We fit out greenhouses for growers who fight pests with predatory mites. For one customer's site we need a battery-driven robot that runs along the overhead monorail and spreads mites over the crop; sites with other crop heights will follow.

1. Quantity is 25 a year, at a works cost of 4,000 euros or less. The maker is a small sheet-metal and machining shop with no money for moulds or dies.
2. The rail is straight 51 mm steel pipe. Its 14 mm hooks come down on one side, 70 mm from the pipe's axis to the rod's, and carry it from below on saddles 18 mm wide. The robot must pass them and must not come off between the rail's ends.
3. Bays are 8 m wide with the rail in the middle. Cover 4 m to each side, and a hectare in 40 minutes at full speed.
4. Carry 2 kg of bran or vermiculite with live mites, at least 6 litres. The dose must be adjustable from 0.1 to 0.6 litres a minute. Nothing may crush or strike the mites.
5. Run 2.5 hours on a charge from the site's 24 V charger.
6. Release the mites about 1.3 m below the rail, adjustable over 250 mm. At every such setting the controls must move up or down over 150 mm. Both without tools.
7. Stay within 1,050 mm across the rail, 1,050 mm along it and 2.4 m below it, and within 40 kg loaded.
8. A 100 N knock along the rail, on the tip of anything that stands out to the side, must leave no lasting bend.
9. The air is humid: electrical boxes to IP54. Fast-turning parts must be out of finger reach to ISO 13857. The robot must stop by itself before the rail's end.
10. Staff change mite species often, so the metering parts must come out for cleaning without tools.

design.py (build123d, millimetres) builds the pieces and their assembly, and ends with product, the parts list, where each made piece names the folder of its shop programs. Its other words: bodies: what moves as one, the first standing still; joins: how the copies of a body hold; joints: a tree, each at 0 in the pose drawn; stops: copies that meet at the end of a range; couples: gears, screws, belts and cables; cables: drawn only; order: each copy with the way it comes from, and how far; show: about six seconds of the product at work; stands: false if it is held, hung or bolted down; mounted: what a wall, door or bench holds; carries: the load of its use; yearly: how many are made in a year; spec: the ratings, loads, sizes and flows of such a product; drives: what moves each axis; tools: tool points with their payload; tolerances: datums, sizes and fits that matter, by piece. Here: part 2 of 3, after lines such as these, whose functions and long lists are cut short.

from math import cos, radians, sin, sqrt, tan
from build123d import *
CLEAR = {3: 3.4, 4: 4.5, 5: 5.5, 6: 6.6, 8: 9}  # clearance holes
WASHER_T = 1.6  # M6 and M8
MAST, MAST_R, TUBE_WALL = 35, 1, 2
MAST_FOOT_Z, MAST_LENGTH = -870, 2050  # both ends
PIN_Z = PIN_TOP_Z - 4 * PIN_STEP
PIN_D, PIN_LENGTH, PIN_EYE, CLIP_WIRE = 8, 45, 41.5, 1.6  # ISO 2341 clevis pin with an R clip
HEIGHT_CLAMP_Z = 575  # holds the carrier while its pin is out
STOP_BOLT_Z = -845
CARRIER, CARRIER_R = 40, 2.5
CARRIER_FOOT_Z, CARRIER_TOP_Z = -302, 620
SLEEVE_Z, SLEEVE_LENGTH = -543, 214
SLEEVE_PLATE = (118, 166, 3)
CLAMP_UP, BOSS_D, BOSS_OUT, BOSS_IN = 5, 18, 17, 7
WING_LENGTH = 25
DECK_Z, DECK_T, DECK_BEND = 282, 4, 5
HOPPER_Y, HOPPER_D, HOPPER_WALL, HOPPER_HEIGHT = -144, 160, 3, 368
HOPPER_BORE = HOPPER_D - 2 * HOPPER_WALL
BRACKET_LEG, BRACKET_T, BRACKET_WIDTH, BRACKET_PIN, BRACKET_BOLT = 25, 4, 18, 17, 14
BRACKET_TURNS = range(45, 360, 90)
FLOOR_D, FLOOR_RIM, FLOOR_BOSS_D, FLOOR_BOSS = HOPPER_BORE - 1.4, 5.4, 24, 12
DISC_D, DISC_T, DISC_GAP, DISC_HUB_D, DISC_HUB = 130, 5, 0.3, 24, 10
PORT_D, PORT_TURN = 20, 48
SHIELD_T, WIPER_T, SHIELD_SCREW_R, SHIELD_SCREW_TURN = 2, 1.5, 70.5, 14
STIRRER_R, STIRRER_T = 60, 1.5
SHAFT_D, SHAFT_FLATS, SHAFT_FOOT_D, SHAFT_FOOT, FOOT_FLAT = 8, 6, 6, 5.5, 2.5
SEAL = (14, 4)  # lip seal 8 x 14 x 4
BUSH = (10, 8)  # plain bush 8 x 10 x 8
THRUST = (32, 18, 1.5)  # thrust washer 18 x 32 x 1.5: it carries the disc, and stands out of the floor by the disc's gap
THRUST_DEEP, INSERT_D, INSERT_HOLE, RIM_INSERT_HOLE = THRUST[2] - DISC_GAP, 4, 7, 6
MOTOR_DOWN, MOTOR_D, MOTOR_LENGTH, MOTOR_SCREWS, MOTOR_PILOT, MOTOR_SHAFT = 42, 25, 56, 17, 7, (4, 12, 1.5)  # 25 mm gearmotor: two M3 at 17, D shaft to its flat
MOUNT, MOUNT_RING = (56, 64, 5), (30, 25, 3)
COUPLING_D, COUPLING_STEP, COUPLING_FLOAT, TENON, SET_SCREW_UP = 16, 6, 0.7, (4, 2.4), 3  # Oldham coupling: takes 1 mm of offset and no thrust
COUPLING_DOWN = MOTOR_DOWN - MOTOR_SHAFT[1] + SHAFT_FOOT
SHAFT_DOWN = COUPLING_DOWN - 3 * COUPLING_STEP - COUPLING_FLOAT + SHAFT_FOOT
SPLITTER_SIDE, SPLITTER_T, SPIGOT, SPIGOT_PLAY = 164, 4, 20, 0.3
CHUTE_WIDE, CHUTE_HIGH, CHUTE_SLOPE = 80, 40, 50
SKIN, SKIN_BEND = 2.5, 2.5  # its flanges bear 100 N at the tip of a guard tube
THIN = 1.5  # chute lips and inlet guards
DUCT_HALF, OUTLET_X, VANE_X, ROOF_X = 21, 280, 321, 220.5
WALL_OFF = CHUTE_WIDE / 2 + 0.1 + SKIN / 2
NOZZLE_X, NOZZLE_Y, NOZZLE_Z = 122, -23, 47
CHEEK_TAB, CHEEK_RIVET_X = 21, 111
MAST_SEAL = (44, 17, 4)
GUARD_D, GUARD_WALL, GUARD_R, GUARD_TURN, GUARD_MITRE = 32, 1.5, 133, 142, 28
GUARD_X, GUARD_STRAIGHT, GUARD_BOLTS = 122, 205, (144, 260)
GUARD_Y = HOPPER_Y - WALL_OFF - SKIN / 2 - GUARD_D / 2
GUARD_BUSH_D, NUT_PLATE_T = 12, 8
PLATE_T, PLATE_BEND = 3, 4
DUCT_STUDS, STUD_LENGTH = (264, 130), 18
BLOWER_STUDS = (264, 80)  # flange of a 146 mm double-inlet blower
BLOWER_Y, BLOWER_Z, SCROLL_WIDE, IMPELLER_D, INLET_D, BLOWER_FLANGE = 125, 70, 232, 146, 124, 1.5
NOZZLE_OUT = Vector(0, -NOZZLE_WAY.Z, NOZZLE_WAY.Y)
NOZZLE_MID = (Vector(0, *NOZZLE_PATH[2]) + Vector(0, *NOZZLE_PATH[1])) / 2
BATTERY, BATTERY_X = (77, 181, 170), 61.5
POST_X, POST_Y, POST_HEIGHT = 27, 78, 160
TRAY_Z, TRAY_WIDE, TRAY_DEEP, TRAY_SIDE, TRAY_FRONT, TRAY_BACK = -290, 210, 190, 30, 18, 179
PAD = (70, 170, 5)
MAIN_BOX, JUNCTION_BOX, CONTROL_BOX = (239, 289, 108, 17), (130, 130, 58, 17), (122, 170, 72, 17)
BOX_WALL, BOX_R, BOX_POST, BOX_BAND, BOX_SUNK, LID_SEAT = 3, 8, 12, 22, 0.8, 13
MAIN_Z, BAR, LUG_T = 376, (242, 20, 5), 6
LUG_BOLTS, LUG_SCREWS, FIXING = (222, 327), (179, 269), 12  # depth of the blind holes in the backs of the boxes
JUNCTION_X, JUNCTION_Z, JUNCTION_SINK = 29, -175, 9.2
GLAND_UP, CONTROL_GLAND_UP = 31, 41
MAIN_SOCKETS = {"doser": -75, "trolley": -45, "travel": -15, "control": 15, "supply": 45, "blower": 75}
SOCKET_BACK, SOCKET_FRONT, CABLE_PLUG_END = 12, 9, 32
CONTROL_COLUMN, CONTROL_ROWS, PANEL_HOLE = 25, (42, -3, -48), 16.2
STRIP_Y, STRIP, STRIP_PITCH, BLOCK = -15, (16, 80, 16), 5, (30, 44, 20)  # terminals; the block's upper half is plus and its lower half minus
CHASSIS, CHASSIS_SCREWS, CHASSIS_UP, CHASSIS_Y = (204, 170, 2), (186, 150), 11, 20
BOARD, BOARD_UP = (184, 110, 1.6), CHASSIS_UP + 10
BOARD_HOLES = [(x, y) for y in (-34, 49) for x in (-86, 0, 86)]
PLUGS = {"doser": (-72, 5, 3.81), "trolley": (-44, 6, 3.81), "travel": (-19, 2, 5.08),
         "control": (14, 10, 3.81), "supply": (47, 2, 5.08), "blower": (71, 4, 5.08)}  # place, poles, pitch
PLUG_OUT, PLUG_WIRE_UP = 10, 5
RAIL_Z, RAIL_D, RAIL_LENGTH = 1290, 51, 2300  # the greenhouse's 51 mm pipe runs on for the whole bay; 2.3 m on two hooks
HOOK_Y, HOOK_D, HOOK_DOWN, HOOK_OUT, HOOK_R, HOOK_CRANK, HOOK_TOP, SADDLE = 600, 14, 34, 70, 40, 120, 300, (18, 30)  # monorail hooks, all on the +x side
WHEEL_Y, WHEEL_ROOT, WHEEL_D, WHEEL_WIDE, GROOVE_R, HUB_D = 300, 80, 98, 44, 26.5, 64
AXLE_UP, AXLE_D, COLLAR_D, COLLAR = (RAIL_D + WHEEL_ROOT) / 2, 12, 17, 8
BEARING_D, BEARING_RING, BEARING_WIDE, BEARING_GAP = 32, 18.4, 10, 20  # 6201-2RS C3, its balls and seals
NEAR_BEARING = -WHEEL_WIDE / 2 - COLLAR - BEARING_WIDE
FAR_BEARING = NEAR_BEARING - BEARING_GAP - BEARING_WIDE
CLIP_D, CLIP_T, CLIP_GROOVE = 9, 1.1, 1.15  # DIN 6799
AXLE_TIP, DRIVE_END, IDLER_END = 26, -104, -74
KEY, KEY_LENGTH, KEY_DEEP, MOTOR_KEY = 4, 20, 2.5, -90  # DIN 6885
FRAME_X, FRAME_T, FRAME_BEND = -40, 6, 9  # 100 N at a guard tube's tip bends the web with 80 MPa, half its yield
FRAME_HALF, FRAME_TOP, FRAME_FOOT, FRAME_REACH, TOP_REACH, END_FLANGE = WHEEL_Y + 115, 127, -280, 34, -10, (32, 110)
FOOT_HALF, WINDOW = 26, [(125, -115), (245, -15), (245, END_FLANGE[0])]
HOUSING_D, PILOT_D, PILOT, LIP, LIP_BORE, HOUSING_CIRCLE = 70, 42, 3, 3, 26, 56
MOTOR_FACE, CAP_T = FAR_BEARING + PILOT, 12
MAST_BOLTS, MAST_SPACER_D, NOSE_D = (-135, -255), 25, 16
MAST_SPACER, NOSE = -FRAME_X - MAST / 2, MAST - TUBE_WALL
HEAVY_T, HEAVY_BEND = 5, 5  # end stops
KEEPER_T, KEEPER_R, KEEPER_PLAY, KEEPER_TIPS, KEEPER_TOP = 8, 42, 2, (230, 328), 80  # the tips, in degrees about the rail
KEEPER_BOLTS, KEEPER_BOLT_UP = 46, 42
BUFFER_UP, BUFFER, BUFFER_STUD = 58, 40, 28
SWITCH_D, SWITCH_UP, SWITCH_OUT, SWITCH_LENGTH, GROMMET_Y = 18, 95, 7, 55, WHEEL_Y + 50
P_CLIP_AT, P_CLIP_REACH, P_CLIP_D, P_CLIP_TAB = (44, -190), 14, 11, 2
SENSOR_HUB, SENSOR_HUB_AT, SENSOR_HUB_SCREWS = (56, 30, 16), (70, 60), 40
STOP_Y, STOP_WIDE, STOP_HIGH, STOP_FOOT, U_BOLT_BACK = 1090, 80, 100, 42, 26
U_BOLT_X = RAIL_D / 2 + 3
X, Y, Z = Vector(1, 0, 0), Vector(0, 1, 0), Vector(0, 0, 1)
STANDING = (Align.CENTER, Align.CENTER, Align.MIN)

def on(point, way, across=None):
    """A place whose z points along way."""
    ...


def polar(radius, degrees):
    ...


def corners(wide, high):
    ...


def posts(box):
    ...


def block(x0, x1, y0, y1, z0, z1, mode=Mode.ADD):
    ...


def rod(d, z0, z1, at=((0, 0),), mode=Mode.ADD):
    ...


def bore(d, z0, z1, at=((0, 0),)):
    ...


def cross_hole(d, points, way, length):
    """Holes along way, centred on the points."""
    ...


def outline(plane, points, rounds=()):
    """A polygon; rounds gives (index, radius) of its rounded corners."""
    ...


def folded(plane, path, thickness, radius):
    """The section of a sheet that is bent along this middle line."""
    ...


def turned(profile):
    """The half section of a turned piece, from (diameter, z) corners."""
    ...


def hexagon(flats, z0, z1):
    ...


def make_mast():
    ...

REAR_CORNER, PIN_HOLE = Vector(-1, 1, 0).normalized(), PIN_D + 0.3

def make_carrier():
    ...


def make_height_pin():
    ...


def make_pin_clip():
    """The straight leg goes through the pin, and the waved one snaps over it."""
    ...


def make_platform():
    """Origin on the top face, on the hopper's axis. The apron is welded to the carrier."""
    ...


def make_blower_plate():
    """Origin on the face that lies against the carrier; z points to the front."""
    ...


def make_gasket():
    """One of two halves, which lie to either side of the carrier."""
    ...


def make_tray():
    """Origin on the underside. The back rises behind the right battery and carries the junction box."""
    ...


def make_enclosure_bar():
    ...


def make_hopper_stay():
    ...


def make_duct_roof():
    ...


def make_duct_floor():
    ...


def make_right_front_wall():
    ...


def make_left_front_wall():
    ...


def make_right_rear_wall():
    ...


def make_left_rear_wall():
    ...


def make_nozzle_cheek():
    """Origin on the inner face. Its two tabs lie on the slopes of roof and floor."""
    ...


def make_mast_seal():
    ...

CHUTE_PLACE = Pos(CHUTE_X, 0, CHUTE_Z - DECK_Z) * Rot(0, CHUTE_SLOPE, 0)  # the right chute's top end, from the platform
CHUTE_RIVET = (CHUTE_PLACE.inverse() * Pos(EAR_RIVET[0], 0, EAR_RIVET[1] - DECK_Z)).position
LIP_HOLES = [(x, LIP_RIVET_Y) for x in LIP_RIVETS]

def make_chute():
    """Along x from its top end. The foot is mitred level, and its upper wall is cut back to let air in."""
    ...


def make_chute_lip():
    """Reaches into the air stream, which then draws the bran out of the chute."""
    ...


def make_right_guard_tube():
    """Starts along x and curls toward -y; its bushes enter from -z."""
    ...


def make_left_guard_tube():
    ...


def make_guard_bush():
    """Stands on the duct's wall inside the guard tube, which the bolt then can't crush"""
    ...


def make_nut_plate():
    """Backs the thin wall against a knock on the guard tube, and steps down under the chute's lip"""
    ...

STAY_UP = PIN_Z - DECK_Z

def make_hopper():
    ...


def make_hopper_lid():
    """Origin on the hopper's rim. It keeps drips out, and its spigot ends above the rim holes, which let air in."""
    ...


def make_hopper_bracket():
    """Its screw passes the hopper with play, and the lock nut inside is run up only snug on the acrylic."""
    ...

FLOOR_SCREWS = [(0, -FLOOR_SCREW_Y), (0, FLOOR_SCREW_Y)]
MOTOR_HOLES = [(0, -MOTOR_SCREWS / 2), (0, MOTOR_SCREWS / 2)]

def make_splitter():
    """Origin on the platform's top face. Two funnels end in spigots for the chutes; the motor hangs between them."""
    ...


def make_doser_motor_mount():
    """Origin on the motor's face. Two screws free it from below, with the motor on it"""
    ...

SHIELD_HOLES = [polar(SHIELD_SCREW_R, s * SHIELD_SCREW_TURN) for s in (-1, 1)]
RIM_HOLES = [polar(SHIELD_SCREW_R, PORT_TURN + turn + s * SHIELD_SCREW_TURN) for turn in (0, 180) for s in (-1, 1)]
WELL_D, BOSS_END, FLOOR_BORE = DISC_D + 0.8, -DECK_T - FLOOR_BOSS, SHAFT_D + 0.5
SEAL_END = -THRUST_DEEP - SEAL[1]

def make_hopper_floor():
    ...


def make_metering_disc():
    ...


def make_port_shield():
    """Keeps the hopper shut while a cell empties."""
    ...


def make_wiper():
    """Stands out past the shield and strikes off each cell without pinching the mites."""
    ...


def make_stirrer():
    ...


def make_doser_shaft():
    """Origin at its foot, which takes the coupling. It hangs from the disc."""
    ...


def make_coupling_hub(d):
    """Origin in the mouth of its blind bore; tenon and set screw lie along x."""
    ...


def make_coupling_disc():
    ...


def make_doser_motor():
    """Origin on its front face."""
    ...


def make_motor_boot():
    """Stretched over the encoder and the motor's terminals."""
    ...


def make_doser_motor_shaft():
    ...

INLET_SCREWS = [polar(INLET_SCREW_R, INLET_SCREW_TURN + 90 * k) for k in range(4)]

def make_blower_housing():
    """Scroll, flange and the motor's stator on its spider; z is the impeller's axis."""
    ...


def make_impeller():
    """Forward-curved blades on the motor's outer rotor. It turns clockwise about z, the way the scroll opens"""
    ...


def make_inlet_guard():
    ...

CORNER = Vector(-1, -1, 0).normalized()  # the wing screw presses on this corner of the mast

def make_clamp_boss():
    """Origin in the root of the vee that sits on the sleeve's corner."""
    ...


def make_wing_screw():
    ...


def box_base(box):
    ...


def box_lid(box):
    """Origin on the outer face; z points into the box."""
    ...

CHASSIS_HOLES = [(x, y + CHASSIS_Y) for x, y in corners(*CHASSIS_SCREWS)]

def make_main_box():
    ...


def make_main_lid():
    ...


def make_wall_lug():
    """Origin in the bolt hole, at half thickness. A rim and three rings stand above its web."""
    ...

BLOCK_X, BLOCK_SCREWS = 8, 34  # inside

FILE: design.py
def make_junction_box():
    with BuildPart() as base:
        add(box_base(JUNCTION_BOX))
        bore(4, 0, FIXING, posts(JUNCTION_BOX))
        rod(9, BOX_WALL - 1, CHASSIS_UP, [(BLOCK_X, s * BLOCK_SCREWS / 2) for s in (-1, 1)])
        bore(3, 1, CHASSIS_UP, [(BLOCK_X, s * BLOCK_SCREWS / 2) for s in (-1, 1)])
        cross_hole(16.2, [(-JUNCTION_BOX[0] / 2, 0, GLAND_UP)], X, 4 * BOX_WALL)
        cross_hole(PANEL_HOLE, [(JUNCTION_BOX[0] / 2, 0, GLAND_UP)], X, 4 * BOX_WALL)
    return base.part


def make_junction_lid():
    return box_lid(JUNCTION_BOX)


STRIP_SCREWS = [(0, STRIP_Y + s * (STRIP[1] / 2 - 5)) for s in (-1, 1)]


def make_control_box():
    with BuildPart() as base:
        add(box_base(CONTROL_BOX))
        bore(4, 0, FIXING, posts(CONTROL_BOX))
        rod(9, BOX_WALL - 1, CHASSIS_UP, STRIP_SCREWS)
        bore(3, 1, CHASSIS_UP, STRIP_SCREWS)
        cross_hole(20.2, [(0, CONTROL_BOX[1] / 2, CONTROL_GLAND_UP)], Y, 4 * BOX_WALL)
        cross_hole(14, [(-34, CONTROL_BOX[1] / 2, CONTROL_GLAND_UP - 6)], Y, 2)  # a spare knock-out
    return base.part


def make_control_lid():
    with BuildPart() as lid:
        add(box_lid(CONTROL_BOX))
        bore(PANEL_HOLE, 0, BOX_WALL, [(s * CONTROL_COLUMN, y) for s in (-1, 1) for y in CONTROL_ROWS])
    return lid.part


CONTROL_DEPTH, DIAL_TURN = 30, 135


def make_button():
    """16 mm panel button under a rubber boot; origin on the panel."""
    with BuildPart() as button:
        revolve(outline(Plane.XZ, [(0, -CONTROL_DEPTH), (7, -CONTROL_DEPTH), (7, -12), (8, -12), (8, 0), (11.5, 0), (11.5, 4), (9, 11), (0, 11)], [(7, 3)]), Axis.Z)
    return button.part


def make_selector():
    with BuildPart() as selector:
        with BuildSketch():
            RectangleRounded(34, 34, 3)
        extrude(amount=6)
        rod(16, -12, 0)
        rod(14, -CONTROL_DEPTH, 0)
        bore(6.05, -10, 6)
    return selector.part


def make_selector_lever():
    with BuildPart() as lever:
        rod(6, -10, 6.3)
        rod(19, 6.3, 11)
        with BuildSketch(Plane.XY.offset(11)):
            with Locations((0, -2)):
                SlotOverall(21, 8, rotation=90)
        extrude(amount=15)
    return lever.part


def make_dose_dial():
    with BuildPart() as dial:
        revolve(turned([(0, -CONTROL_DEPTH), (14, -CONTROL_DEPTH), (14, -12), (16, -12), (16, 0), (38, 0), (38, 3), (33, 6), (6.05, 6), (6.05, -10), (0, -10)]), Axis.Z)
        with BuildSketch(Plane.XY.offset(6)):
            with PolarLocations(14, 11, 90 - DIAL_TURN, 2 * DIAL_TURN, endpoint=True):
                Rectangle(4, 0.6)
        extrude(amount=-0.3, mode=Mode.SUBTRACT)
    return dial.part


def make_dose_knob():
    with BuildPart() as knob:
        revolve(turned([(0, -10), (6, -10), (6, 6.3), (22, 6.3), (20, 18), (17, 20), (0, 20)]), Axis.Z)
        block(-0.4, 0.4, 2, 11, 19.6, 20, Mode.SUBTRACT)
    return knob.part


def make_charging_socket():
    with BuildPart() as socket:
        revolve(turned([(0, -16), (14, -16), (14, -10), (16, -10), (16, 0), (20, 0), (20, 8), (12, 8), (12, -6), (0, -6)]), Axis.Z)
    return socket.part


def make_panel_socket():
    """Keyed M16 connector; origin on the box's wall."""
    with BuildPart() as socket:
        revolve(turned([(0, -SOCKET_BACK), (14, -SOCKET_BACK), (14, -9), (16, -9), (16, 0), (20, 0), (20, 2), (16, 2), (16, SOCKET_FRONT), (11, SOCKET_FRONT), (11, 3), (0, 3)]), Axis.Z)
        block(4.5, 6, -1, 1, 3, SOCKET_FRONT)
    return socket.part


def make_cable_plug():
    """Its screw ring is drawn in one with it"""
    with BuildPart() as plug:
        revolve(turned([(0, 3), (10.8, 3), (10.8, SOCKET_FRONT), (16, SOCKET_FRONT), (16, 4), (19, 4), (19, 15), (16, 15), (16, 26), (11, CABLE_PLUG_END), (0, CABLE_PLUG_END)]), Axis.Z)
        block(4.3, 6, -1.2, 1.2, 3, SOCKET_FRONT, Mode.SUBTRACT)
    return plug.part


GLAND_THREAD, GLAND_HIGH, GLAND_SEAL = 9, 25, (12, 11, 19)  # the seal: diameter, from, to
THIN_CABLE, THICK_CABLE, CORE, CORE_APART = 4.5, 7, 3.6, 4  # single cores are 2.5 mm2
FOUR_WAY = corners(CORE_APART, CORE_APART)


def make_gland(d):
    with BuildPart() as gland:
        rod(d, -GLAND_THREAD, 10)
        hexagon(d + 3, 0, 5)
        hexagon(d + 3, 9, 19)
        revolve(turned([(0, 19), (d + 2, 19), (d, 23), (d - 5, GLAND_HIGH), (0, GLAND_HIGH)]), Axis.Z)
        bore(d / 2 + 1.5, -GLAND_THREAD, GLAND_HIGH)
        bore(*GLAND_SEAL)
    return gland.part


def make_gland_seal(d, holes=((0, 0),)):
    """As it sits, drawn shut on its cables"""
    with BuildPart() as seal:
        rod(*GLAND_SEAL)
        bore(d, *GLAND_SEAL[1:], holes)
    return seal.part


def make_terminals(size, screws):
    """A screw terminal block, with a sunk seat for each fixing screw."""
    with BuildPart() as terminals:
        Box(*size, align=STANDING)
        bore(CLEAR[3], 0, size[2], [(0, s * screws / 2) for s in (-1, 1)])
        bore(6.5, 4, size[2], [(0, s * screws / 2) for s in (-1, 1)])
    return terminals.part


def make_board_plate():
    with BuildPart() as plate:
        with BuildSketch():
            RectangleRounded(*CHASSIS[:2], 5)
            with Locations(corners(*CHASSIS_SCREWS)):
                Circle(CLEAR[4] / 2, mode=Mode.SUBTRACT)
            with Locations(BOARD_HOLES):
                Circle(4.2 / 2, mode=Mode.SUBTRACT)
        extrude(amount=CHASSIS[2])
    return plate.part


def make_controller_board():
    with BuildPart() as board:
        with BuildSketch():
            Rectangle(*BOARD[:2])
            with Locations(BOARD_HOLES):
                Circle(1.6, mode=Mode.SUBTRACT)
        extrude(amount=BOARD[2])
    return board.part


def make_plug(poles, pitch):
    """A board header with its coded screw plug; origin on the board's edge."""
    half, deep = poles * pitch / 2, 12 if pitch > 4 else 9.2
    with BuildPart() as plug:
        block(-half - 0.8, half + 0.8, 0, deep, 0, 8)
        block(-half, half, -PLUG_OUT, 0, 0, 12)
        bore(pitch - 1, 9, 12, [((k + 0.5) * pitch - half, -PLUG_OUT / 2) for k in range(poles)])
    return plug.part


def make_battery():
    """The posts stand in notches on the +x side."""
    wide, long, high = BATTERY
    ledge = POST_HEIGHT - 4
    with BuildPart() as battery:
        with BuildSketch():
            RectangleRounded(wide - 1, long - 1, 3)
        extrude(amount=ledge - 15)
        with BuildSketch(Plane.XY.offset(ledge - 15)):
            RectangleRounded(wide, long, 3)
        extrude(amount=8)
        with BuildSketch(Plane.XY.offset(ledge - 7)):
            RectangleRounded(wide - 3, long - 3, 3)
        extrude(amount=high - ledge + 7)
        for s in (-1, 1):
            block(POST_X - 12, wide, s * (POST_Y - 14), s * long, ledge, high, Mode.SUBTRACT)
            block(POST_X, wide, s * 3, s * 36, ledge - 4, high, Mode.SUBTRACT)
        rod(12, ledge, POST_HEIGHT, [(POST_X, -POST_Y), (POST_X, POST_Y)])
        bore(5, POST_HEIGHT - 10, POST_HEIGHT, [(POST_X, -POST_Y), (POST_X, POST_Y)])
    return battery.part


RING_T, CRIMP_D, CRIMP_END = 0.8, 7.5, 21


def make_ring_terminal():
    with BuildPart() as terminal:
        rod(10, 0, RING_T)
        block(0, 9, -2.5, 2.5, 0, RING_T)
        with Locations(on((7, 0, CRIMP_D / 2 - 0.4), X)):
            Cylinder(CRIMP_D / 2, CRIMP_END - 7, align=STANDING)
        bore(5.3, 0, RING_T)
    return terminal.part


def make_post_cap():
    """Origin on the post's top. Open below, so it goes on over post, bolt and crimp from above."""
    with BuildPart() as cap:
        rod(15, -3.5, 9)
        block(0, 12, -5.5, 5.5, -3.5, 9)
        bore(11.7, -3.5, 7.5)
        block(0, 13, -4, 4, -3.5, 7.5, Mode.SUBTRACT)
    return cap.part


FUSE_HALF, FUSE_GAP, SPADE = 21, 4, 13


def make_fuse_holder():
    """Hangs in the link between the batteries."""
    with BuildPart() as holder:
        Box(2 * FUSE_HALF, 9, 10)
        block(-12, 12, -9, 5, -7, 7)
        block(-10, 10, -9, -7, -2.5, 2.5, Mode.SUBTRACT)
        for x in (-7.5, 0, 7.5):
            block(x - 2.5, x + 2.5, -7, -3, 5.5, 7, Mode.SUBTRACT)
        cross_hole(CORE, [(s * (FUSE_HALF + FUSE_GAP) / 2, 0, 0) for s in (-1, 1)], X, FUSE_HALF - FUSE_GAP)
    return holder.part


def make_cable_tie():
    with BuildPart() as tie:
        rod(15, -2, 2)
        block(-11, -7, -2.5, 2.5, -2.5, 2.5)
        bore(13, -2, 2)
    return tie.part


def make_spade_terminal():
    with BuildPart() as terminal:
        revolve(turned([(0, 0), (6.5, 0), (6.5, 5), (CRIMP_D, 7), (CRIMP_D, SPADE), (0, SPADE)]), Axis.Z)
        bore(CORE, 0, SPADE)
    return terminal.part


# ---------------------------------------------------------------- trolley
HOUSING_HOLES = [polar(HOUSING_CIRCLE / 2, 90 + 120 * k) for k in range(3)]
KEEPER_HOLES = [(s * KEEPER_BOLTS / 2, KEEPER_BOLT_UP) for s in (-1, 1)]
END_HOLES = [(CLEAR[6], KEEPER_HOLES), (CLEAR[8], [(0, BUFFER_UP)])]
SENSOR_HUB_HOLES = [(SENSOR_HUB_AT[0] + s * SENSOR_HUB_SCREWS / 2, SENSOR_HUB_AT[1]) for s in (-1, 1)]
GROMMET_HOLE = 10


def make_trolley_frame():
    """Origin on the rail's axis. The web stands on one side, so the rail's hooks pass on the other."""
    mid, knee = FRAME_X - FRAME_T / 2, FRAME_T + FRAME_BEND + 2
    edge, top, end = FRAME_HALF - knee, FRAME_TOP - FRAME_T / 2, FRAME_HALF - FRAME_T / 2
    half = [(edge, FRAME_TOP - knee), (edge, END_FLANGE[0] - 6), (FOOT_HALF, FRAME_FOOT)]
    with BuildPart() as frame:
        with BuildSketch(Plane.YZ.offset(mid)):
            add(outline(Plane.XY, half + [(-y, z) for y, z in half[::-1]], [(k, 15) for k in (2, 3)]))
            add(outline(Plane.XY, WINDOW + [(-y, z) for y, z in WINDOW[::-1]], [(k, 20) for k in range(6)]), mode=Mode.SUBTRACT)
        extrude(amount=FRAME_T / 2, both=True)
        extrude(folded(Plane.XZ, [(mid, 60), (mid, top), (TOP_REACH, top)], FRAME_T, FRAME_BEND), edge, both=True)
        ends = [(FRAME_REACH, -end), (mid, -end), (mid, end), (FRAME_REACH, end)]
        extrude(folded(Plane.XY.offset(END_FLANGE[0]), ends, FRAME_T, FRAME_BEND), END_FLANGE[1] - END_FLANGE[0], dir=Z)
        axles = [(s * WHEEL_Y, AXLE_UP) for s in (-1, 1)]
        for d, holes in ((PILOT_D + 0.3, axles), (CLEAR[6], [(y + u, z + v) for y, z in axles for u, v in HOUSING_HOLES]),
                         (CLEAR[8], [(0, z) for z in MAST_BOLTS]), (GROMMET_HOLE, [(s * GROMMET_Y, SWITCH_UP) for s in (-1, 1)]), (4, [*SENSOR_HUB_HOLES, P_CLIP_AT])):
            cross_hole(d, [(mid, y, z) for y, z in holes], X, 2 * FRAME_T)
        for d, holes in (*END_HOLES, (SWITCH_D + 0.5, [(0, SWITCH_UP)])):
            cross_hole(d, [(x, s * end, z) for x, z in holes for s in (-1, 1)], Y, 2 * FRAME_T)
    return frame.part


def make_keeper():
    """A claw round the rail, which is its z axis. Its mouth lets the hooks through but not the pipe, and its play is less than the wheel's groove is deep."""
    inner, headroom, far = RAIL_D / 2 + KEEPER_PLAY, 3, 2 * KEEPER_R
    open_tip = polar(inner, KEEPER_TIPS[1])
    half = [(KEEPER_R, 0), (KEEPER_R, KEEPER_BOLT_UP + 10), (BUFFER / 2, KEEPER_TOP)]
    with BuildPart() as keeper:
        with BuildSketch() as claw:
            Circle(KEEPER_R)
            Polygon(*half, *[(-x, y) for x, y in half[::-1]], align=None)
            with Locations((0, headroom / 2)):
                SlotOverall(2 * inner + headroom, 2 * inner, rotation=90, mode=Mode.SUBTRACT)
            Polygon((0, 0), polar(far, KEEPER_TIPS[0]), (far, -far), (far, open_tip[1]), open_tip, align=None, mode=Mode.SUBTRACT)
            fillet(claw.vertices().filter_by(lambda corner: corner.Y > KEEPER_BOLT_UP), 8)
            fillet(claw.vertices().filter_by(lambda corner: corner.Y < -1), 1)
        extrude(amount=KEEPER_T)
        for d, holes in END_HOLES:
            bore(d, 0, KEEPER_T, holes)
    return keeper.part


def make_sleeve_bush(outer, inner, length):
    with BuildPart() as bush:
        rod(outer, 0, length)
        bore(inner, 0, length)
    return bush.part


NOSE_END = MAST_SPACER + NOSE
NOSE_PROFILE = [(NOSE_D - 1, NOSE_END), (NOSE_D, NOSE_END - 0.5), (NOSE_D, MAST_SPACER), (MAST_SPACER_D, MAST_SPACER), (MAST_SPACER_D, 0)]


def make_mast_spacer():
    """Its nose stands on the mast's far wall, so the bolt doesn't crush the tube."""
    with BuildPart() as spacer:
        revolve(turned([(CLEAR[8], NOSE_END), *NOSE_PROFILE, (CLEAR[8], 0)]), Axis.Z)
    return spacer.part


SPACER = (16, 12.2)


def make_bearing_spacer():
    return make_sleeve_bush(*SPACER, BEARING_GAP)


HOUSING_NOSE, HOUSING_FACE = NEAR_BEARING + BEARING_WIDE + LIP, FRAME_X - FRAME_T
HOUSING_BACK = [(PILOT_D - 1, FAR_BEARING), (PILOT_D, FAR_BEARING + 0.5), (PILOT_D, MOTOR_FACE), (HOUSING_D, MOTOR_FACE)]
HOUSING_FRONT = [(PILOT_D - 2, HOUSING_NOSE), (PILOT_D, HOUSING_NOSE - 1), (PILOT_D, HOUSING_FACE), (HOUSING_D, HOUSING_FACE)]
SEAT_D = BEARING_D - 0.005  # the middle of K7: the outer rings stand still under their load, between the lip and the motor or cap
HOUSING_BORE = [(SEAT_D + 1, FAR_BEARING), (SEAT_D, FAR_BEARING + 0.5), (SEAT_D, HOUSING_NOSE - LIP), (LIP_BORE, HOUSING_NOSE - LIP), (LIP_BORE, HOUSING_NOSE)]


def make_bearing_housing():
    """This and the other pieces on an axle have z along it, and their origin in the wheel's middle."""
    with BuildPart() as housing:
        revolve(turned([*HOUSING_BACK, *HOUSING_FRONT[::-1], *HOUSING_BORE[::-1]]), Axis.Z)
        bore(CLEAR[6], MOTOR_FACE, HOUSING_FACE, HOUSING_HOLES)
    return housing.part


REGISTER_D, REGISTER_END, RELIEF_END = PILOT_D + 0.1, FAR_BEARING - 0.2, IDLER_END - 1.5
CAP_BACK = MOTOR_FACE - CAP_T
CAP_RIM = [(HOUSING_D - 1, MOTOR_FACE), (HOUSING_D, MOTOR_FACE - 0.5), (HOUSING_D, CAP_BACK)]
CAP_RECESS = [(REGISTER_D + 1, MOTOR_FACE), (REGISTER_D, MOTOR_FACE - 0.5), (REGISTER_D, REGISTER_END), (LIP_BORE, REGISTER_END), (LIP_BORE, RELIEF_END)]


def make_idler_cap():
    with BuildPart() as cap:
        revolve(turned([(0, CAP_BACK), *CAP_RIM[::-1], *CAP_RECESS, (0, RELIEF_END)]), Axis.Z)
        bore(6, CAP_BACK, MOTOR_FACE, HOUSING_HOLES)
    return cap.part


CLIP_GROOVES = (FAR_BEARING - CLIP_GROOVE, WHEEL_WIDE / 2)
JOURNAL_D = AXLE_D + 0.01  # m5
WHEEL_SEAT = [(AXLE_D - 1.6, AXLE_TIP), (AXLE_D, AXLE_TIP - 0.8), (AXLE_D, -WHEEL_WIDE / 2), (COLLAR_D, -WHEEL_WIDE / 2)]


def bearing_seat(end):
    return [(JOURNAL_D - 1.6, end), (JOURNAL_D, end + 0.8), (JOURNAL_D, NEAR_BEARING + BEARING_WIDE), (COLLAR_D, NEAR_BEARING + BEARING_WIDE)]


def axle(end, keys):
    with BuildPart() as shaft:
        revolve(turned([(0, end), *bearing_seat(end), *WHEEL_SEAT[::-1], (0, AXLE_TIP)]), Axis.Z)
        for z in CLIP_GROOVES:
            revolve(turned([(CLIP_D, z), (COLLAR_D, z), (COLLAR_D, z + CLIP_GROOVE), (CLIP_D, z + CLIP_GROOVE)]), Axis.Z, mode=Mode.SUBTRACT)
        with BuildSketch(Plane.YZ.offset(AXLE_D / 2 - KEY_DEEP)):
            with Locations([(0, z) for z in keys]):
                SlotOverall(KEY_LENGTH, KEY, rotation=90)
        extrude(amount=KEY, mode=Mode.SUBTRACT)
    return shaft.part


def make_drive_axle():
    return axle(DRIVE_END, (0, MOTOR_KEY))


def make_idler_axle():
    return axle(IDLER_END, (0,))


def make_key():
    with BuildPart() as key:
        with BuildSketch():
            SlotOverall(KEY_LENGTH, KEY)
        extrude(amount=KEY)
    return key.part


KEYWAY_TO, HUB_BORE = AXLE_D / 2 + 1.8, AXLE_D + 0.02
HUB_HOLES, HUB_HOLE_D = [polar(20, 30 + 60 * k) for k in range(6)], 13
HUB_RIM = [(HUB_D - 2, WHEEL_WIDE / 2), (HUB_D, WHEEL_WIDE / 2 - 1), (HUB_D, -WHEEL_WIDE / 2)]


def make_wheel_hub():
    half = WHEEL_WIDE / 2
    with BuildPart() as hub:
        revolve(turned([(HUB_BORE, half), *HUB_RIM, (HUB_BORE + 1.2, -half), (HUB_BORE, 0.6 - half)]), Axis.Z)
        block(0, KEYWAY_TO, -KEY / 2, KEY / 2, -half, half, Mode.SUBTRACT)
        bore(HUB_HOLE_D, -half, half, HUB_HOLES)
    return hub.part


TREAD_BORE = HUB_D - 1.5  # stretched over the knurled hub


def make_tread():
    with BuildPart() as tread:
        with BuildSketch(Plane.XZ):
            with Locations(((TREAD_BORE + WHEEL_D) / 4, 0)):
                Rectangle((WHEEL_D - TREAD_BORE) / 2, WHEEL_WIDE)
            with Locations((WHEEL_ROOT / 2 + GROOVE_R, 0)):
                Circle(GROOVE_R, mode=Mode.SUBTRACT)
        revolve(axis=Axis.Z)
    return tread.part


WORM_DOWN, WORM_Z, CAN_END, GEARBOX_END = 30, -96, 150, -108


def make_travel_motor():
    """Worm gearbox with the motor and its encoder lying along the rail."""
    with BuildPart() as motor:
        rod(76, GEARBOX_END, MOTOR_FACE)
        with Locations(on((-40, -WORM_DOWN, WORM_Z + 6), X)):
            Cylinder(15, 82, align=STANDING)
        with Locations(on((40, -WORM_DOWN, WORM_Z + 6), X)):
            Cylinder(29, CAN_END - 56, align=STANDING)
            Cylinder(20, CAN_END - 40, align=STANDING)
        bore(REGISTER_D, REGISTER_END, MOTOR_FACE)
        bore(LIP_BORE, RELIEF_END, MOTOR_FACE)
        bore(22.05, DRIVE_END - 1, MOTOR_FACE)
        bore(6, MOTOR_FACE - 11, MOTOR_FACE, HOUSING_HOLES)
    return motor.part


def make_travel_motor_output():
    with BuildPart() as output:
        rod(22, DRIVE_END - 1, RELIEF_END)
        bore(HUB_BORE, DRIVE_END - 1, RELIEF_END)
        block(0, KEYWAY_TO, -KEY / 2, KEY / 2, DRIVE_END - 1, RELIEF_END, Mode.SUBTRACT)
    return output.part


def make_clip():
    """DIN 6799, open toward +x."""
    with BuildPart() as clip:
        with BuildSketch():
            Circle(9.25)
            Circle(CLIP_D / 2, mode=Mode.SUBTRACT)
            Polygon((0, -3.8), (3, -3.8), (10, -4.2), (10, 4.2), (3, 3.8), (0, 3.8), align=None, mode=Mode.SUBTRACT)
        extrude(amount=CLIP_T)
    return clip.part


def make_buffer():
    with BuildPart() as buffer:
        revolve(turned([(0, -BUFFER_STUD), (8, -BUFFER_STUD), (8, 0), (BUFFER, 0), (BUFFER, BUFFER - 4), (BUFFER - 8, BUFFER), (0, BUFFER)]), Axis.Z)
    return buffer.part


def make_end_switch():
    """Its beam passes the hooks, and is set to see the end stop 800 ahead: twice the way that braking from full speed takes."""
    with BuildPart() as switch:
        rod(SWITCH_D, -SWITCH_LENGTH, 0)
    return switch.part


def make_grommet():
    with BuildPart() as grommet:
        revolve(turned([(5, -2), (14, -2), (14, 0), (GROMMET_HOLE, 0), (GROMMET_HOLE, FRAME_T), (GROMMET_HOLE + 1, FRAME_T), (8, FRAME_T + 3), (5, FRAME_T + 3)]), Axis.Z)
    return grommet.part


def make_p_clip():
    """Takes the pull of the leads that hang beside the mast; origin in its screw hole."""
    centre = (P_CLIP_REACH, 0, P_CLIP_D / 2)
    with BuildPart() as clip:
        block(-6, P_CLIP_REACH, -6, 6, 0, P_CLIP_TAB)
        with Locations(on(centre, Y)):
            Cylinder(P_CLIP_D / 2, 12)
        cross_hole(P_CLIP_D - 3, [centre], Y, 12)
        bore(CLEAR[4], 0, P_CLIP_TAB)
    return clip.part


def make_sensor_hub():
    with BuildPart() as hub:
        with BuildSketch():
            RectangleRounded(*SENSOR_HUB[:2], 4)
            with GridLocations(SENSOR_HUB_SCREWS, 0, 2, 1):
                Circle(CLEAR[4] / 2, mode=Mode.SUBTRACT)
        extrude(amount=SENSOR_HUB[2])
    return hub.part


def make_rail():
    with BuildPart() as rail:
        rod(RAIL_D, -RAIL_LENGTH / 2, RAIL_LENGTH / 2)
        bore(RAIL_D - 4.5, -RAIL_LENGTH / 2, RAIL_LENGTH / 2)
    return rail.part


def make_rail_hook():
    """Origin on the rail's axis. It is cranked round the wheels, and carries the pipe on a narrow saddle."""
    tip = -SADDLE[0] / 2 - 1
    with BuildPart() as hook:
        with BuildLine(Plane.XZ) as path:
            FilletPolyline((tip, -HOOK_DOWN), (HOOK_OUT, -HOOK_DOWN), (HOOK_OUT, HOOK_CRANK), (0, HOOK_CRANK + HOOK_OUT), (0, HOOK_TOP), radius=HOOK_R)
        with BuildSketch(Plane.YZ.offset(tip)):
            with Locations((0, -HOOK_DOWN)):
                Circle(HOOK_D / 2)
        sweep(path=path.wire())
        block(-SADDLE[0] / 2, SADDLE[0] / 2, -SADDLE[1] / 2, SADDLE[1] / 2, HOOK_D / 4 - HOOK_DOWN, 0)
        cross_hole(RAIL_D, [(0, 0, 0)], Y, SADDLE[1])
    return hook.part


def make_end_stop():
    """Origin on the rail's top, in the face that the buffer meets."""
    mid = HEAVY_T / 2
    with BuildPart() as stop:
        extrude(folded(Plane.YZ, [(mid, STOP_HIGH), (mid, mid), (STOP_FOOT, mid)], HEAVY_T, HEAVY_BEND), STOP_WIDE / 2, both=True)
        bore(CLEAR[6], 0, HEAVY_T, [(s * U_BOLT_X, U_BOLT_BACK) for s in (-1, 1)])
    return stop.part


U_BOLT_LEG = 40


def make_u_bolt():
    with BuildPart() as bolt:
        with BuildLine(Plane.XZ) as path:
            Line((-U_BOLT_X, U_BOLT_LEG), (-U_BOLT_X, 0))
            ThreePointArc((-U_BOLT_X, 0), (0, -U_BOLT_X), (U_BOLT_X, 0))
            Line((U_BOLT_X, 0), (U_BOLT_X, U_BOLT_LEG))
        with BuildSketch(Plane.XY.offset(U_BOLT_LEG)):
            with Locations((-U_BOLT_X, 0)):
                Circle(3)
        sweep(path=path.wire())
    return bolt.part


# ---------------------------------------------------------------- standard fasteners
FLATS, SET_SCREW, KNURLED_SCREW = {4: 7, 5: 8, 6: 10, 8: 13}, 5, 8


def make_hex_bolt(d, length):
    with BuildPart() as bolt:
        rod(d, -length, 0)
        hexagon(FLATS[d], 0, {5: 3.5, 6: 4, 8: 5.3}[d])
    return bolt.part


def make_cap_screw(d, length):
    with BuildPart() as screw:
        rod(d, -length, 0)
        rod(1.5 * d + 1, 0, d)
    return screw.part


def make_pan_screw(d, length):
    head, high = {3: (5.6, 2.4), 4: (8, 3.1)}[d]
    with BuildPart() as screw:
        revolve(turned([(0, -length), (d, -length), (d, 0), (head, 0), (head, high * 0.45), (head * 0.6, high), (0, high)]), Axis.Z)
    return screw.part


def make_sunk_screw(d, length):
    with BuildPart() as screw:
        revolve(turned([(0, -length), (d, -length), (d, -0.62 * d), (2.24 * d, 0), (0, 0)]), Axis.Z)
    return screw.part


def make_set_screw():
    with BuildPart() as screw:
        rod(3, -SET_SCREW, 0)
    return screw.part


def make_thumb_screw():
    with BuildPart() as screw:
        revolve(turned([(0, -12), (5, -12), (5, 0), (10, 0), (10, 7.5), (20, 7.5), (20, 11.5), (0, 11.5)]), Axis.Z)
    return screw.part


def make_knurled_screw(d):
    """DIN 653."""
    with BuildPart() as screw:
        rod(d, -KNURLED_SCREW, 0)
        rod(4 * d, 0, d - 0.5)
    return screw.part


def make_stud():
    with BuildPart() as stud:
        rod(6, 0, STUD_LENGTH)
    return stud.part


def make_lock_nut(d):
    body, high = {4: (3.2, 5), 6: (5.2, 7), 8: (6.8, 9.2)}[d]
    with BuildPart() as nut:
        hexagon(FLATS[d], 0, body)
        rod(FLATS[d] * 0.9, body, high)
        bore(d, 0, high)
    return nut.part


def make_thin_nut(d, flats, high):
    with BuildPart() as nut:
        hexagon(flats, 0, high)
        bore(d, 0, high)
    return nut.part


def make_rivet(d, grip):
    dome = [(1.75 * d, 0), (1.5 * d, 0.3 * d), (0.9 * d, 0.52 * d), (0, 0.6 * d)]
    with BuildPart() as rivet:
        revolve(turned([*dome[::-1], (d, 0), (d, -grip), *((size, -grip - z) for size, z in dome)]), Axis.Z)
    return rivet.part


def make_insert():
    with BuildPart() as insert:
        rod(INSERT_D, -4, 0)
        bore(3, -4, 0)
    return insert.part


# ---------------------------------------------------------------- where the groups stand
DUCT = Pos(0, 0, -MAST_FOOT_Z)
DECK = DUCT * Pos(0, HOPPER_Y, DECK_Z)
PLATE = DUCT * on((0, CARRIER / 2, 0), -Y, X)
BLOWER = DUCT * on((0, BLOWER_Y, BLOWER_Z), X, Y)
TRAY = DUCT * Pos(0, 0, TRAY_Z)
MAIN = DUCT * on((0, CARRIER / 2 + BAR[2] + LUG_T, MAIN_Z), Y, -X)
JUNCTION = DUCT * on((JUNCTION_X, TRAY_DEEP / 2, JUNCTION_Z), Y, -X)
SLEEVE = DUCT * Pos(0, 0, SLEEVE_Z)
CONTROL = SLEEVE * on((CARRIER / 2 + SLEEVE_PLATE[2], 0, 0), X, Y)
PANEL = CONTROL * Pos(0, 0, sum(CONTROL_BOX[2:]))
CONTROLLER = MAIN * Pos(0, CHASSIS_Y, BOARD_UP)
RAIL = DUCT * Pos(0, 0, RAIL_Z)
SIDES = [Rot(0, 0, 0), Rot(0, 0, 180)]
OVER = Rot(0, 180, 0)
CHUTES = [DECK * side * CHUTE_PLACE for side in SIDES]
BRACKETS = [DECK * Rot(0, 0, turn) * Pos(HOPPER_D / 2, 0, 0) for turn in BRACKET_TURNS]
SHIELDS = [DECK * side * Rot(0, 0, PORT_TURN) * Pos(0, 0, FLOOR_RIM) for side in SIDES]

HUBS = [DECK * Pos(0, 0, -COUPLING_DOWN), DECK * Pos(0, 0, SHAFT_FOOT - SHAFT_DOWN) * Rot(0, 0, 90) * OVER]
BATTERIES = [TRAY * side * Pos(BATTERY_X, 0, PLATE_T + PAD[2]) for side in SIDES]
POSTS = [BATTERIES[k] * Pos(POST_X, s * POST_Y, POST_HEIGHT) * Rot(0, 0, turn) for k, s, turn in ((0, -1, -90), (0, 1, 0), (1, 1, 90), (1, -1, -90))]
FUSE = DUCT * Pos(-27, -108, -213) * Rot(0, 8, 0)
TIES = [DUCT * on((-47, 0, 760), (0.12, 0, 1), (1, 0, -0.12)), DUCT * on((-172, 10, -96), (-0.39, 0.67, 0.63))]
AXLES = [RAIL * on((0, s * WHEEL_Y, AXLE_UP), X, Y) for s in (-1, 1)]
ENDS = [RAIL * on((0, s * FRAME_HALF, 0), Y * s, X * -s) for s in (-1, 1)]
KEEPERS = [RAIL * on((0, s * FRAME_HALF + KEEPER_T * (s > 0), 0), -Y, X) for s in (-1, 1)]
STOPS = [RAIL * side * Pos(0, STOP_Y, RAIL_D / 2) for side in SIDES[::-1]]
INLETS = [BLOWER * Pos(0, 0, SCROLL_WIDE / 2), BLOWER * Pos(0, 0, -SCROLL_WIDE / 2 - THIN)]
LUGS = [MAIN * Pos(x, y, -LUG_T / 2) * Rot(180 * (y < 0), 180 * (x < 0), 0) for x, y in corners(*LUG_BOLTS)]
BOXES = [(MAIN, MAIN_BOX), (JUNCTION, JUNCTION_BOX), (CONTROL, CONTROL_BOX)]
CLAMP = SLEEVE * on(Z * CLAMP_UP, CORNER, Z)
HEIGHT_CLAMP = DUCT * on(Z * HEIGHT_CLAMP_Z, REAR_CORNER, Z)
PIN = DUCT * on((-CARRIER / 2, 0, PIN_Z), -X, Z)
MAST_CORNER = (MAST / 2 - MAST_R) * sqrt(2) + MAST_R
CONTROLS = {name: PANEL * Pos(s * CONTROL_COLUMN, y, 0) for s, names in ((-1, ("stop", "mode", "start")), (1, ("dose", "forward", "back")))
            for name, y in zip(names, CONTROL_ROWS)}
MAIN_ENTRIES = {name: MAIN * on((x, -MAIN_BOX[1] / 2, GLAND_UP), -Y, X) for name, x in MAIN_SOCKETS.items()}
JUNCTION_ENTRY = JUNCTION * on((BOX_SUNK - JUNCTION_BOX[0] / 2, 0, GLAND_UP), -X, Y)
SOCKET = JUNCTION * on((JUNCTION_BOX[0] / 2 - BOX_SUNK, 0, GLAND_UP), X, Y)
CONTROL_ENTRY = CONTROL * on((0, CONTROL_BOX[1] / 2, CONTROL_GLAND_UP), Y, X)
BOARD_PLUGS = {name: CONTROLLER * Pos(x, -BOARD[1] / 2, BOARD[2]) for name, (x, _, _) in PLUGS.items()}
WEB = RAIL * on((HOUSING_FACE, 0, 0), -X, -Y)  # the trolley frame's outer face
P_CLIP = WEB * Pos(-P_CLIP_AT[0], P_CLIP_AT[1], 0)
EAR_GRIP = SKIN + 0.1 + TUBE_WALL


def lid_place(place, box):
    return place * Pos(0, 0, box[2] + box[3]) * OVER


if __name__ == "__main__":
    bolt_m6, nut_m6, nut_m8, wide_washer = make_hex_bolt(6, 20), make_lock_nut(6), make_lock_nut(8), make_sleeve_bush(18, 6.4, WASHER_T)
    screw_m3, screw_m4, short_m4, long_m4 = make_pan_screw(3, 10), make_pan_screw(4, 10), make_pan_screw(4, 6), make_pan_screw(4, 20)
    panel_nut, button, key = make_thin_nut(16, 19, 3), make_button(), make_key()
    socket, cable_plug, stud, insert, boss, wing_screw = make_panel_socket(), make_cable_plug(), make_stud(), make_insert(), make_clamp_boss(), make_wing_screw()
    bar, gasket, cheek, seal, nut_plate, inlet_guard = make_enclosure_bar(), make_gasket(), make_nozzle_cheek(), make_mast_seal(), make_nut_plate(), make_inlet_guard()
    chute, lip, bracket, shield, wiper, lug = make_chute(), make_chute_lip(), make_hopper_bracket(), make_port_shield(), make_wiper(), make_wall_lug()
    battery, housing, hub, tread, keeper = make_battery(), make_bearing_housing(), make_wheel_hub(), make_tread(), make_keeper()
    assembly = Compound(children=[
        RAIL * Rot(90, 0, 0) * make_rail(),  # Rail-1
        *[RAIL * Pos(0, s * HOOK_Y, 0) * make_rail_hook() for s in (-1, 1)],  # Rail hook
        *[place * make_end_stop() for place in STOPS],  # End stop
        *[place * Pos(0, U_BOLT_BACK, -RAIL_D / 2) * make_u_bolt() for place in STOPS],  # U bolt
        *[place * Pos(s * U_BOLT_X, U_BOLT_BACK, HEAVY_T) * nut_m6 for place in STOPS for s in (-1, 1)],  # U bolt nut

        RAIL * make_trolley_frame(),  # Trolley frame-1
        *[place * housing for place in AXLES],  # Bearing housing
        *[place * Pos(x, y, FRAME_X) * make_cap_screw(6, 35) for place in AXLES for x, y in HOUSING_HOLES],  # Housing screw
        *[place * Pos(0, 0, z) * make_sleeve_bush(BEARING_D, BEARING_RING + 0.1, BEARING_WIDE) for place in AXLES for z in (NEAR_BEARING, FAR_BEARING)],  # Bearing outer ring
        *[place * Pos(0, 0, z) * make_sleeve_bush(BEARING_RING, AXLE_D, BEARING_WIDE) for place in AXLES for z in (NEAR_BEARING, FAR_BEARING)],  # Bearing inner ring
        *[place * Pos(0, 0, FAR_BEARING + BEARING_WIDE) * make_bearing_spacer() for place in AXLES],  # Bearing spacer
        AXLES[0] * make_drive_axle(),  # Drive axle-1
        AXLES[1] * make_idler_axle(),  # Idler axle-1
        *[place * Pos(0, 0, z + 0.02) * make_clip() for place in AXLES for z in CLIP_GROOVES],  # Axle clip
        *[AXLES[k] * on((AXLE_D / 2 - KEY_DEEP, 0, z), X, Z) * key for k, z in ((0, 0), (1, 0), (0, MOTOR_KEY))],  # Key
        *[place * hub for place in AXLES],  # Wheel hub
        *[place * tread for place in AXLES],  # Tread
        AXLES[0] * make_travel_motor(),  # Travel motor-1
        AXLES[0] * make_travel_motor_output(),  # Travel motor output-1
        AXLES[1] * make_idler_cap(),  # Idler cap-1
        *[place * keeper for place in KEEPERS],  # Keeper
        *[place * Pos(x, y, KEEPER_T) * make_hex_bolt(6, 25) for place in ENDS for x, y in KEEPER_HOLES],  # Keeper bolt
        *[place * Pos(x, y, -FRAME_T) * OVER * nut_m6 for place in ENDS for x, y in KEEPER_HOLES],  # Keeper nut
        *[place * Pos(0, BUFFER_UP, KEEPER_T) * make_buffer() for place in ENDS],  # Buffer
        *[place * Pos(0, BUFFER_UP, -FRAME_T) * OVER * nut_m8 for place in ENDS],  # Buffer nut
        *[place * Pos(0, SWITCH_UP, SWITCH_OUT) * make_end_switch() for place in ENDS],  # End switch
        *[place * Pos(0, SWITCH_UP, z) * make_thin_nut(SWITCH_D, 24, 4) for place in ENDS for z in (0, -FRAME_T - 4)],  # Switch nut
        *[RAIL * on((HOUSING_FACE, s * GROMMET_Y, SWITCH_UP), X) * make_grommet() for s in (-1, 1)],  # Grommet
        WEB * Pos(-SENSOR_HUB_AT[0], SENSOR_HUB_AT[1], 0) * make_sensor_hub(),  # Sensor hub-1
        *[WEB * Pos(-y, z, SENSOR_HUB[2]) * long_m4 for y, z in SENSOR_HUB_HOLES],  # Sensor hub screw
        P_CLIP * make_p_clip(),  # Cable clip-1
        P_CLIP * Pos(0, 0, P_CLIP_TAB) * short_m4,  # Cable clip screw-1
        *[RAIL * on((FRAME_X, 0, z), X) * make_mast_spacer() for z in MAST_BOLTS],  # Mast spacer
        *[RAIL * on((HOUSING_FACE, 0, z), -X) * make_hex_bolt(8, 80) for z in MAST_BOLTS],  # Mast bolt
        *[RAIL * on((MAST / 2, 0, z), X) * make_sleeve_bush(16, 8.4, WASHER_T) for z in MAST_BOLTS],  # Mast washer
        *[RAIL * on((MAST / 2 + WASHER_T, 0, z), X) * nut_m8 for z in MAST_BOLTS],  # Mast nut

        DUCT * Pos(0, 0, MAST_FOOT_Z) * make_mast(),  # Mast-1
        DUCT * on((MAST / 2, 0, STOP_BOLT_Z), X, Y) * make_hex_bolt(8, 50),  # Stop bolt-1
        DUCT * on((-MAST / 2, 0, STOP_BOLT_Z), -X, Y) * nut_m8,  # Stop nut-1
        DUCT * Pos(0, 0, CARRIER_FOOT_Z) * make_carrier(),  # Carrier-1
        PIN * make_height_pin(),  # Height pin-1
        PIN * Pos(0, 0, -PIN_EYE) * make_pin_clip(),  # Pin clip-1
        HEIGHT_CLAMP * Pos(0, 0, CARRIER / sqrt(2)) * boss,  # Clamp boss-2
        HEIGHT_CLAMP * Pos(0, 0, MAST_CORNER + WING_LENGTH) * wing_screw,  # Wing screw-2
        DECK * make_platform(),  # Platform-1
        PLATE * make_blower_plate(),  # Blower plate-1
        TRAY * make_tray(),  # Battery tray-1
        *[MAIN * Pos(0, s * LUG_BOLTS[1] / 2, -LUG_T - BAR[2]) * bar for s in (-1, 1)],  # Enclosure bar
        DUCT * on((0, -CARRIER / 2, PIN_Z), -Y) * make_hopper_stay(),  # Hopper stay-1

        DUCT * make_duct_floor(),  # Duct floor-1
        DUCT * make_duct_roof(),  # Duct roof-1
        DUCT * make_right_front_wall(),  # Right front wall-1
        DUCT * make_left_front_wall(),  # Left front wall-1
        DUCT * make_right_rear_wall(),  # Right rear wall-1
        DUCT * make_left_rear_wall(),  # Left rear wall-1
        *[DUCT * turn * Pos(NOZZLE_X, 0, 0) * cheek for turn in (Rot(0, 0, 0), OVER)],  # Nozzle cheek
        *[DUCT * turn * on(NOZZLE_MID + NOZZLE_OUT * 1.5 * SKIN + X * s * CHEEK_RIVET_X, NOZZLE_OUT) * make_rivet(3, 2 * SKIN) for turn in (Rot(0, 0, 0), OVER) for s in (-1, 1)],  # Cheek rivet
        *[DUCT * on((0, -CARRIER / 2, s * (DUCT_HALF + 1.6 + MAST_SEAL[1] / 2)), -Y, X) * seal for s in (-1, 1)],  # Mast seal
        *[place * chute for place in CHUTES],  # Chute
        *[place * Pos(0, 0, -CHUTE_HIGH / 2 - THIN) * lip for place in CHUTES],  # Chute lip
        *[place * on((x, y, -CHUTE_HIGH / 2 - THIN), -Z) * make_rivet(3, THIN + TUBE_WALL) for place in CHUTES for x, y in LIP_HOLES],  # Lip rivet
        *[place * on(CHUTE_RIVET + Y * s * (WALL_OFF + SKIN / 2), Y * s) * make_rivet(4, EAR_GRIP) for place in CHUTES for s in (-1, 1)],  # Ear rivet
        DUCT * on((GUARD_X, GUARD_Y, 0), -Y, X) * make_right_guard_tube(),  # Right guard tube-1
        DUCT * on((-GUARD_X, GUARD_Y, 0), Y, -X) * make_left_guard_tube(),  # Left guard tube-1
        *[DUCT * on((s * x, GUARD_Y + GUARD_D / 2, 0), -Y) * make_guard_bush() for s in (1, -1) for x in GUARD_BOLTS],  # Guard bush
        *[DUCT * on((s * x, GUARD_Y - GUARD_D / 2 - WASHER_T, 0), -Y) * make_hex_bolt(6, 45) for s in (1, -1) for x in GUARD_BOLTS],  # Guard bolt
        *[DUCT * on((s * x, GUARD_Y - GUARD_D / 2, 0), -Y) * make_sleeve_bush(12, 6.4, WASHER_T) for s in (1, -1) for x in GUARD_BOLTS],  # Guard washer
        *[DUCT * on((0, GUARD_Y + GUARD_D / 2 + SKIN + NUT_PLATE_T * (s > 0), 0), Y * -s, X * s) * nut_plate for s in (1, -1)],  # Nut plate

        *[PLATE * side * gasket for side in SIDES],  # Gasket
        *[PLATE * Pos(x, y, 0) * make_sleeve_bush(12, 6.4, WASHER_T) for x, y in corners(*DUCT_STUDS)],  # Gasket spacer
        BLOWER * make_blower_housing(),  # Blower housing-1
        BLOWER * make_impeller(),  # Impeller-1
        *[place * inlet_guard for place in INLETS],  # Inlet guard
        *[BLOWER * on((x, y, s * (SCROLL_WIDE / 2 + THIN)), Z * s) * short_m4 for s in (1, -1) for x, y in INLET_SCREWS],  # Inlet screw
        *[PLATE * Pos(x, y, -PLATE_T) * stud for x, y in corners(*DUCT_STUDS)],  # Duct stud
        *[PLATE * Pos(x, y, SKIN + WASHER_T) * wide_washer for x, y in corners(*DUCT_STUDS)],  # Duct washer
        *[PLATE * Pos(x, y, SKIN + 2 * WASHER_T) * nut_m6 for x, y in corners(*DUCT_STUDS)],  # Duct nut
        *[PLATE * Pos(x, y, 0) * OVER * stud for x, y in corners(*BLOWER_STUDS)],  # Blower stud
        *[PLATE * Pos(x, y, -PLATE_T - BLOWER_FLANGE) * OVER * nut_m6 for x, y in corners(*BLOWER_STUDS)],  # Blower nut

        DECK * make_splitter(),  # Splitter-1
        *[DECK * Pos(x, y, z) * turn * insert for z, turn in ((-DECK_T, Rot(0, 0, 0)), (MOUNT[2] - MOTOR_DOWN, OVER)) for x, y in FLOOR_SCREWS],  # Insert
        DECK * Pos(0, 0, -MOTOR_DOWN) * make_doser_motor_mount(),  # Doser motor mount-1
        *[DECK * Pos(x, y, -MOTOR_DOWN) * OVER * screw_m3 for x, y in FLOOR_SCREWS],  # Mount screw
        DECK * Pos(0, 0, -MOTOR_DOWN) * make_doser_motor(),  # Doser motor-1
        DECK * Pos(0, 0, -MOTOR_DOWN) * make_doser_motor_shaft(),  # Doser motor shaft-1
        DECK * Pos(0, 0, -MOTOR_DOWN) * make_motor_boot(),  # Motor boot-1
        *[DECK * Pos(x, y, MOUNT[2] - MOTOR_DOWN - 0.14) * make_sunk_screw(3, 10) for x, y in MOTOR_HOLES],  # Doser motor screw
        HUBS[0] * make_coupling_hub(MOTOR_SHAFT[0]),  # Motor hub-1
        HUBS[0] * Pos(0, 0, COUPLING_STEP) * make_coupling_disc(),  # Coupling disc-1
        HUBS[1] * make_coupling_hub(SHAFT_FOOT_D),  # Shaft hub-1
        DECK * Pos(0, 0, -SHAFT_DOWN) * make_doser_shaft(),  # Doser shaft-1
        *[place * on((flat + SET_SCREW, 0, SET_SCREW_UP), X) * make_set_screw() for place, flat in zip(HUBS, (MOTOR_SHAFT[2], FOOT_FLAT))],  # Set screw
        DECK * make_hopper_floor(),  # Hopper floor-1
        DECK * Pos(0, 0, BOSS_END) * make_sleeve_bush(BUSH[0], SHAFT_D + 0.06, BUSH[1]),  # Doser bush-1
        DECK * Pos(0, 0, SEAL_END) * make_sleeve_bush(SEAL[0], SHAFT_D, SEAL[1]),  # Lip seal-1
        DECK * Pos(0, 0, -THRUST_DEEP) * make_sleeve_bush(*THRUST),  # Thrust washer-1
        *[DECK * Pos(x, y, FLOOR_RIM) * insert for x, y in RIM_HOLES],  # Rim insert
        *[DECK * Pos(x, y, -0.14) * make_sunk_screw(3, 10) for x, y in FLOOR_SCREWS],  # Floor screw
        DECK * Pos(0, 0, DISC_GAP) * make_metering_disc(),  # Metering disc-1
        *[place * wiper for place in SHIELDS],  # Wiper
        *[place * Pos(0, 0, WIPER_T) * shield for place in SHIELDS],  # Port shield
        *[place * Pos(x, y, WIPER_T + SHIELD_T) * make_knurled_screw(3) for place in SHIELDS for x, y in SHIELD_HOLES],  # Shield screw
        DECK * Pos(0, 0, DISC_GAP + DISC_HUB) * make_stirrer(),  # Stirrer-1
        DECK * Pos(0, 0, DISC_GAP + DISC_HUB + STIRRER_T) * make_knurled_screw(4),  # Stirrer screw-1
        DECK * make_hopper(),  # Hopper-1
        DECK * Pos(0, 0, HOPPER_HEIGHT) * make_hopper_lid(),  # Hopper lid-1
        *[place * bracket for place in BRACKETS],  # Hopper bracket
        *[place * Pos(BRACKET_BOLT, 0, BRACKET_T) * long_m4 for place in BRACKETS],  # Bracket screw
        *[place * Pos(BRACKET_BOLT, 0, -DECK_T - SPLITTER_T) * OVER * make_lock_nut(4) for place in BRACKETS],  # Bracket nut
        *[place * on((BRACKET_T, 0, BRACKET_PIN), X) * make_pan_screw(4, 16) for place in BRACKETS],  # Hopper screw
        *[place * on((sqrt((HOPPER_BORE / 2) ** 2 - 16) - HOPPER_D / 2, 0, BRACKET_PIN), -X, Y) * make_lock_nut(4) for place in BRACKETS],  # Hopper nut
        DECK * on((0, sqrt((HOPPER_BORE / 2) ** 2 - 25), STAY_UP), -Y) * make_thumb_screw(),  # Thumb screw-1

        MAIN * make_main_box(),  # Main box-1
        lid_place(MAIN, MAIN_BOX) * make_main_lid(),  # Main lid-1
        *[place * lug for place in LUGS],  # Wall lug
        *[MAIN * Pos(x, y, -LUG_T) * OVER * make_pan_screw(4, 16) for x, y in corners(*LUG_SCREWS)],  # Lug screw
        *[MAIN * Pos(x, y, 0) * bolt_m6 for x, y in corners(*LUG_BOLTS)],  # Lug bolt
        *[MAIN * Pos(x, y, -LUG_T - BAR[2]) * OVER * wide_washer for x, y in corners(*LUG_BOLTS)],  # Lug washer
        *[MAIN * Pos(x, y, -LUG_T - BAR[2] - WASHER_T) * OVER * nut_m6 for x, y in corners(*LUG_BOLTS)],  # Lug nut
        *[place * Pos(x, y, box[2] + LID_SEAT) * make_pan_screw(4, 25) for place, box in BOXES for x, y in posts(box)],  # Lid screw
        MAIN_ENTRIES["doser"] * socket,  # Doser socket-1
        MAIN_ENTRIES["trolley"] * socket,  # Trolley socket-1
        MAIN_ENTRIES["travel"] * socket,  # Travel socket-1
        MAIN_ENTRIES["control"] * socket,  # Control socket-1
        MAIN_ENTRIES["supply"] * socket,  # Supply socket-1
        MAIN_ENTRIES["blower"] * socket,  # Blower socket-1
        *[place * Pos(0, 0, -BOX_WALL) * OVER * panel_nut for place in MAIN_ENTRIES.values()],  # Socket nut
        MAIN_ENTRIES["doser"] * cable_plug,  # Doser cable plug-1
        MAIN_ENTRIES["trolley"] * cable_plug,  # Trolley cable plug-1
        MAIN_ENTRIES["travel"] * cable_plug,  # Travel cable plug-1
        MAIN_ENTRIES["control"] * cable_plug,  # Control cable plug-1
        MAIN_ENTRIES["supply"] * cable_plug,  # Supply cable plug-1
        MAIN_ENTRIES["blower"] * cable_plug,  # Blower cable plug-1
        MAIN * Pos(0, CHASSIS_Y, CHASSIS_UP) * make_board_plate(),  # Board plate-1
        *[MAIN * Pos(x, y, CHASSIS_UP + CHASSIS[2]) * screw_m4 for x, y in CHASSIS_HOLES],  # Board plate screw
        *[MAIN * Pos(x, y + CHASSIS_Y, CHASSIS_UP) * make_sleeve_bush(4.2, 3, BOARD_UP - CHASSIS_UP) for x, y in BOARD_HOLES],  # Standoff
        CONTROLLER * make_controller_board(),  # Controller board-1
        *[CONTROLLER * Pos(x, y, BOARD[2]) * make_pan_screw(3, 6) for x, y in BOARD_HOLES],  # Board screw
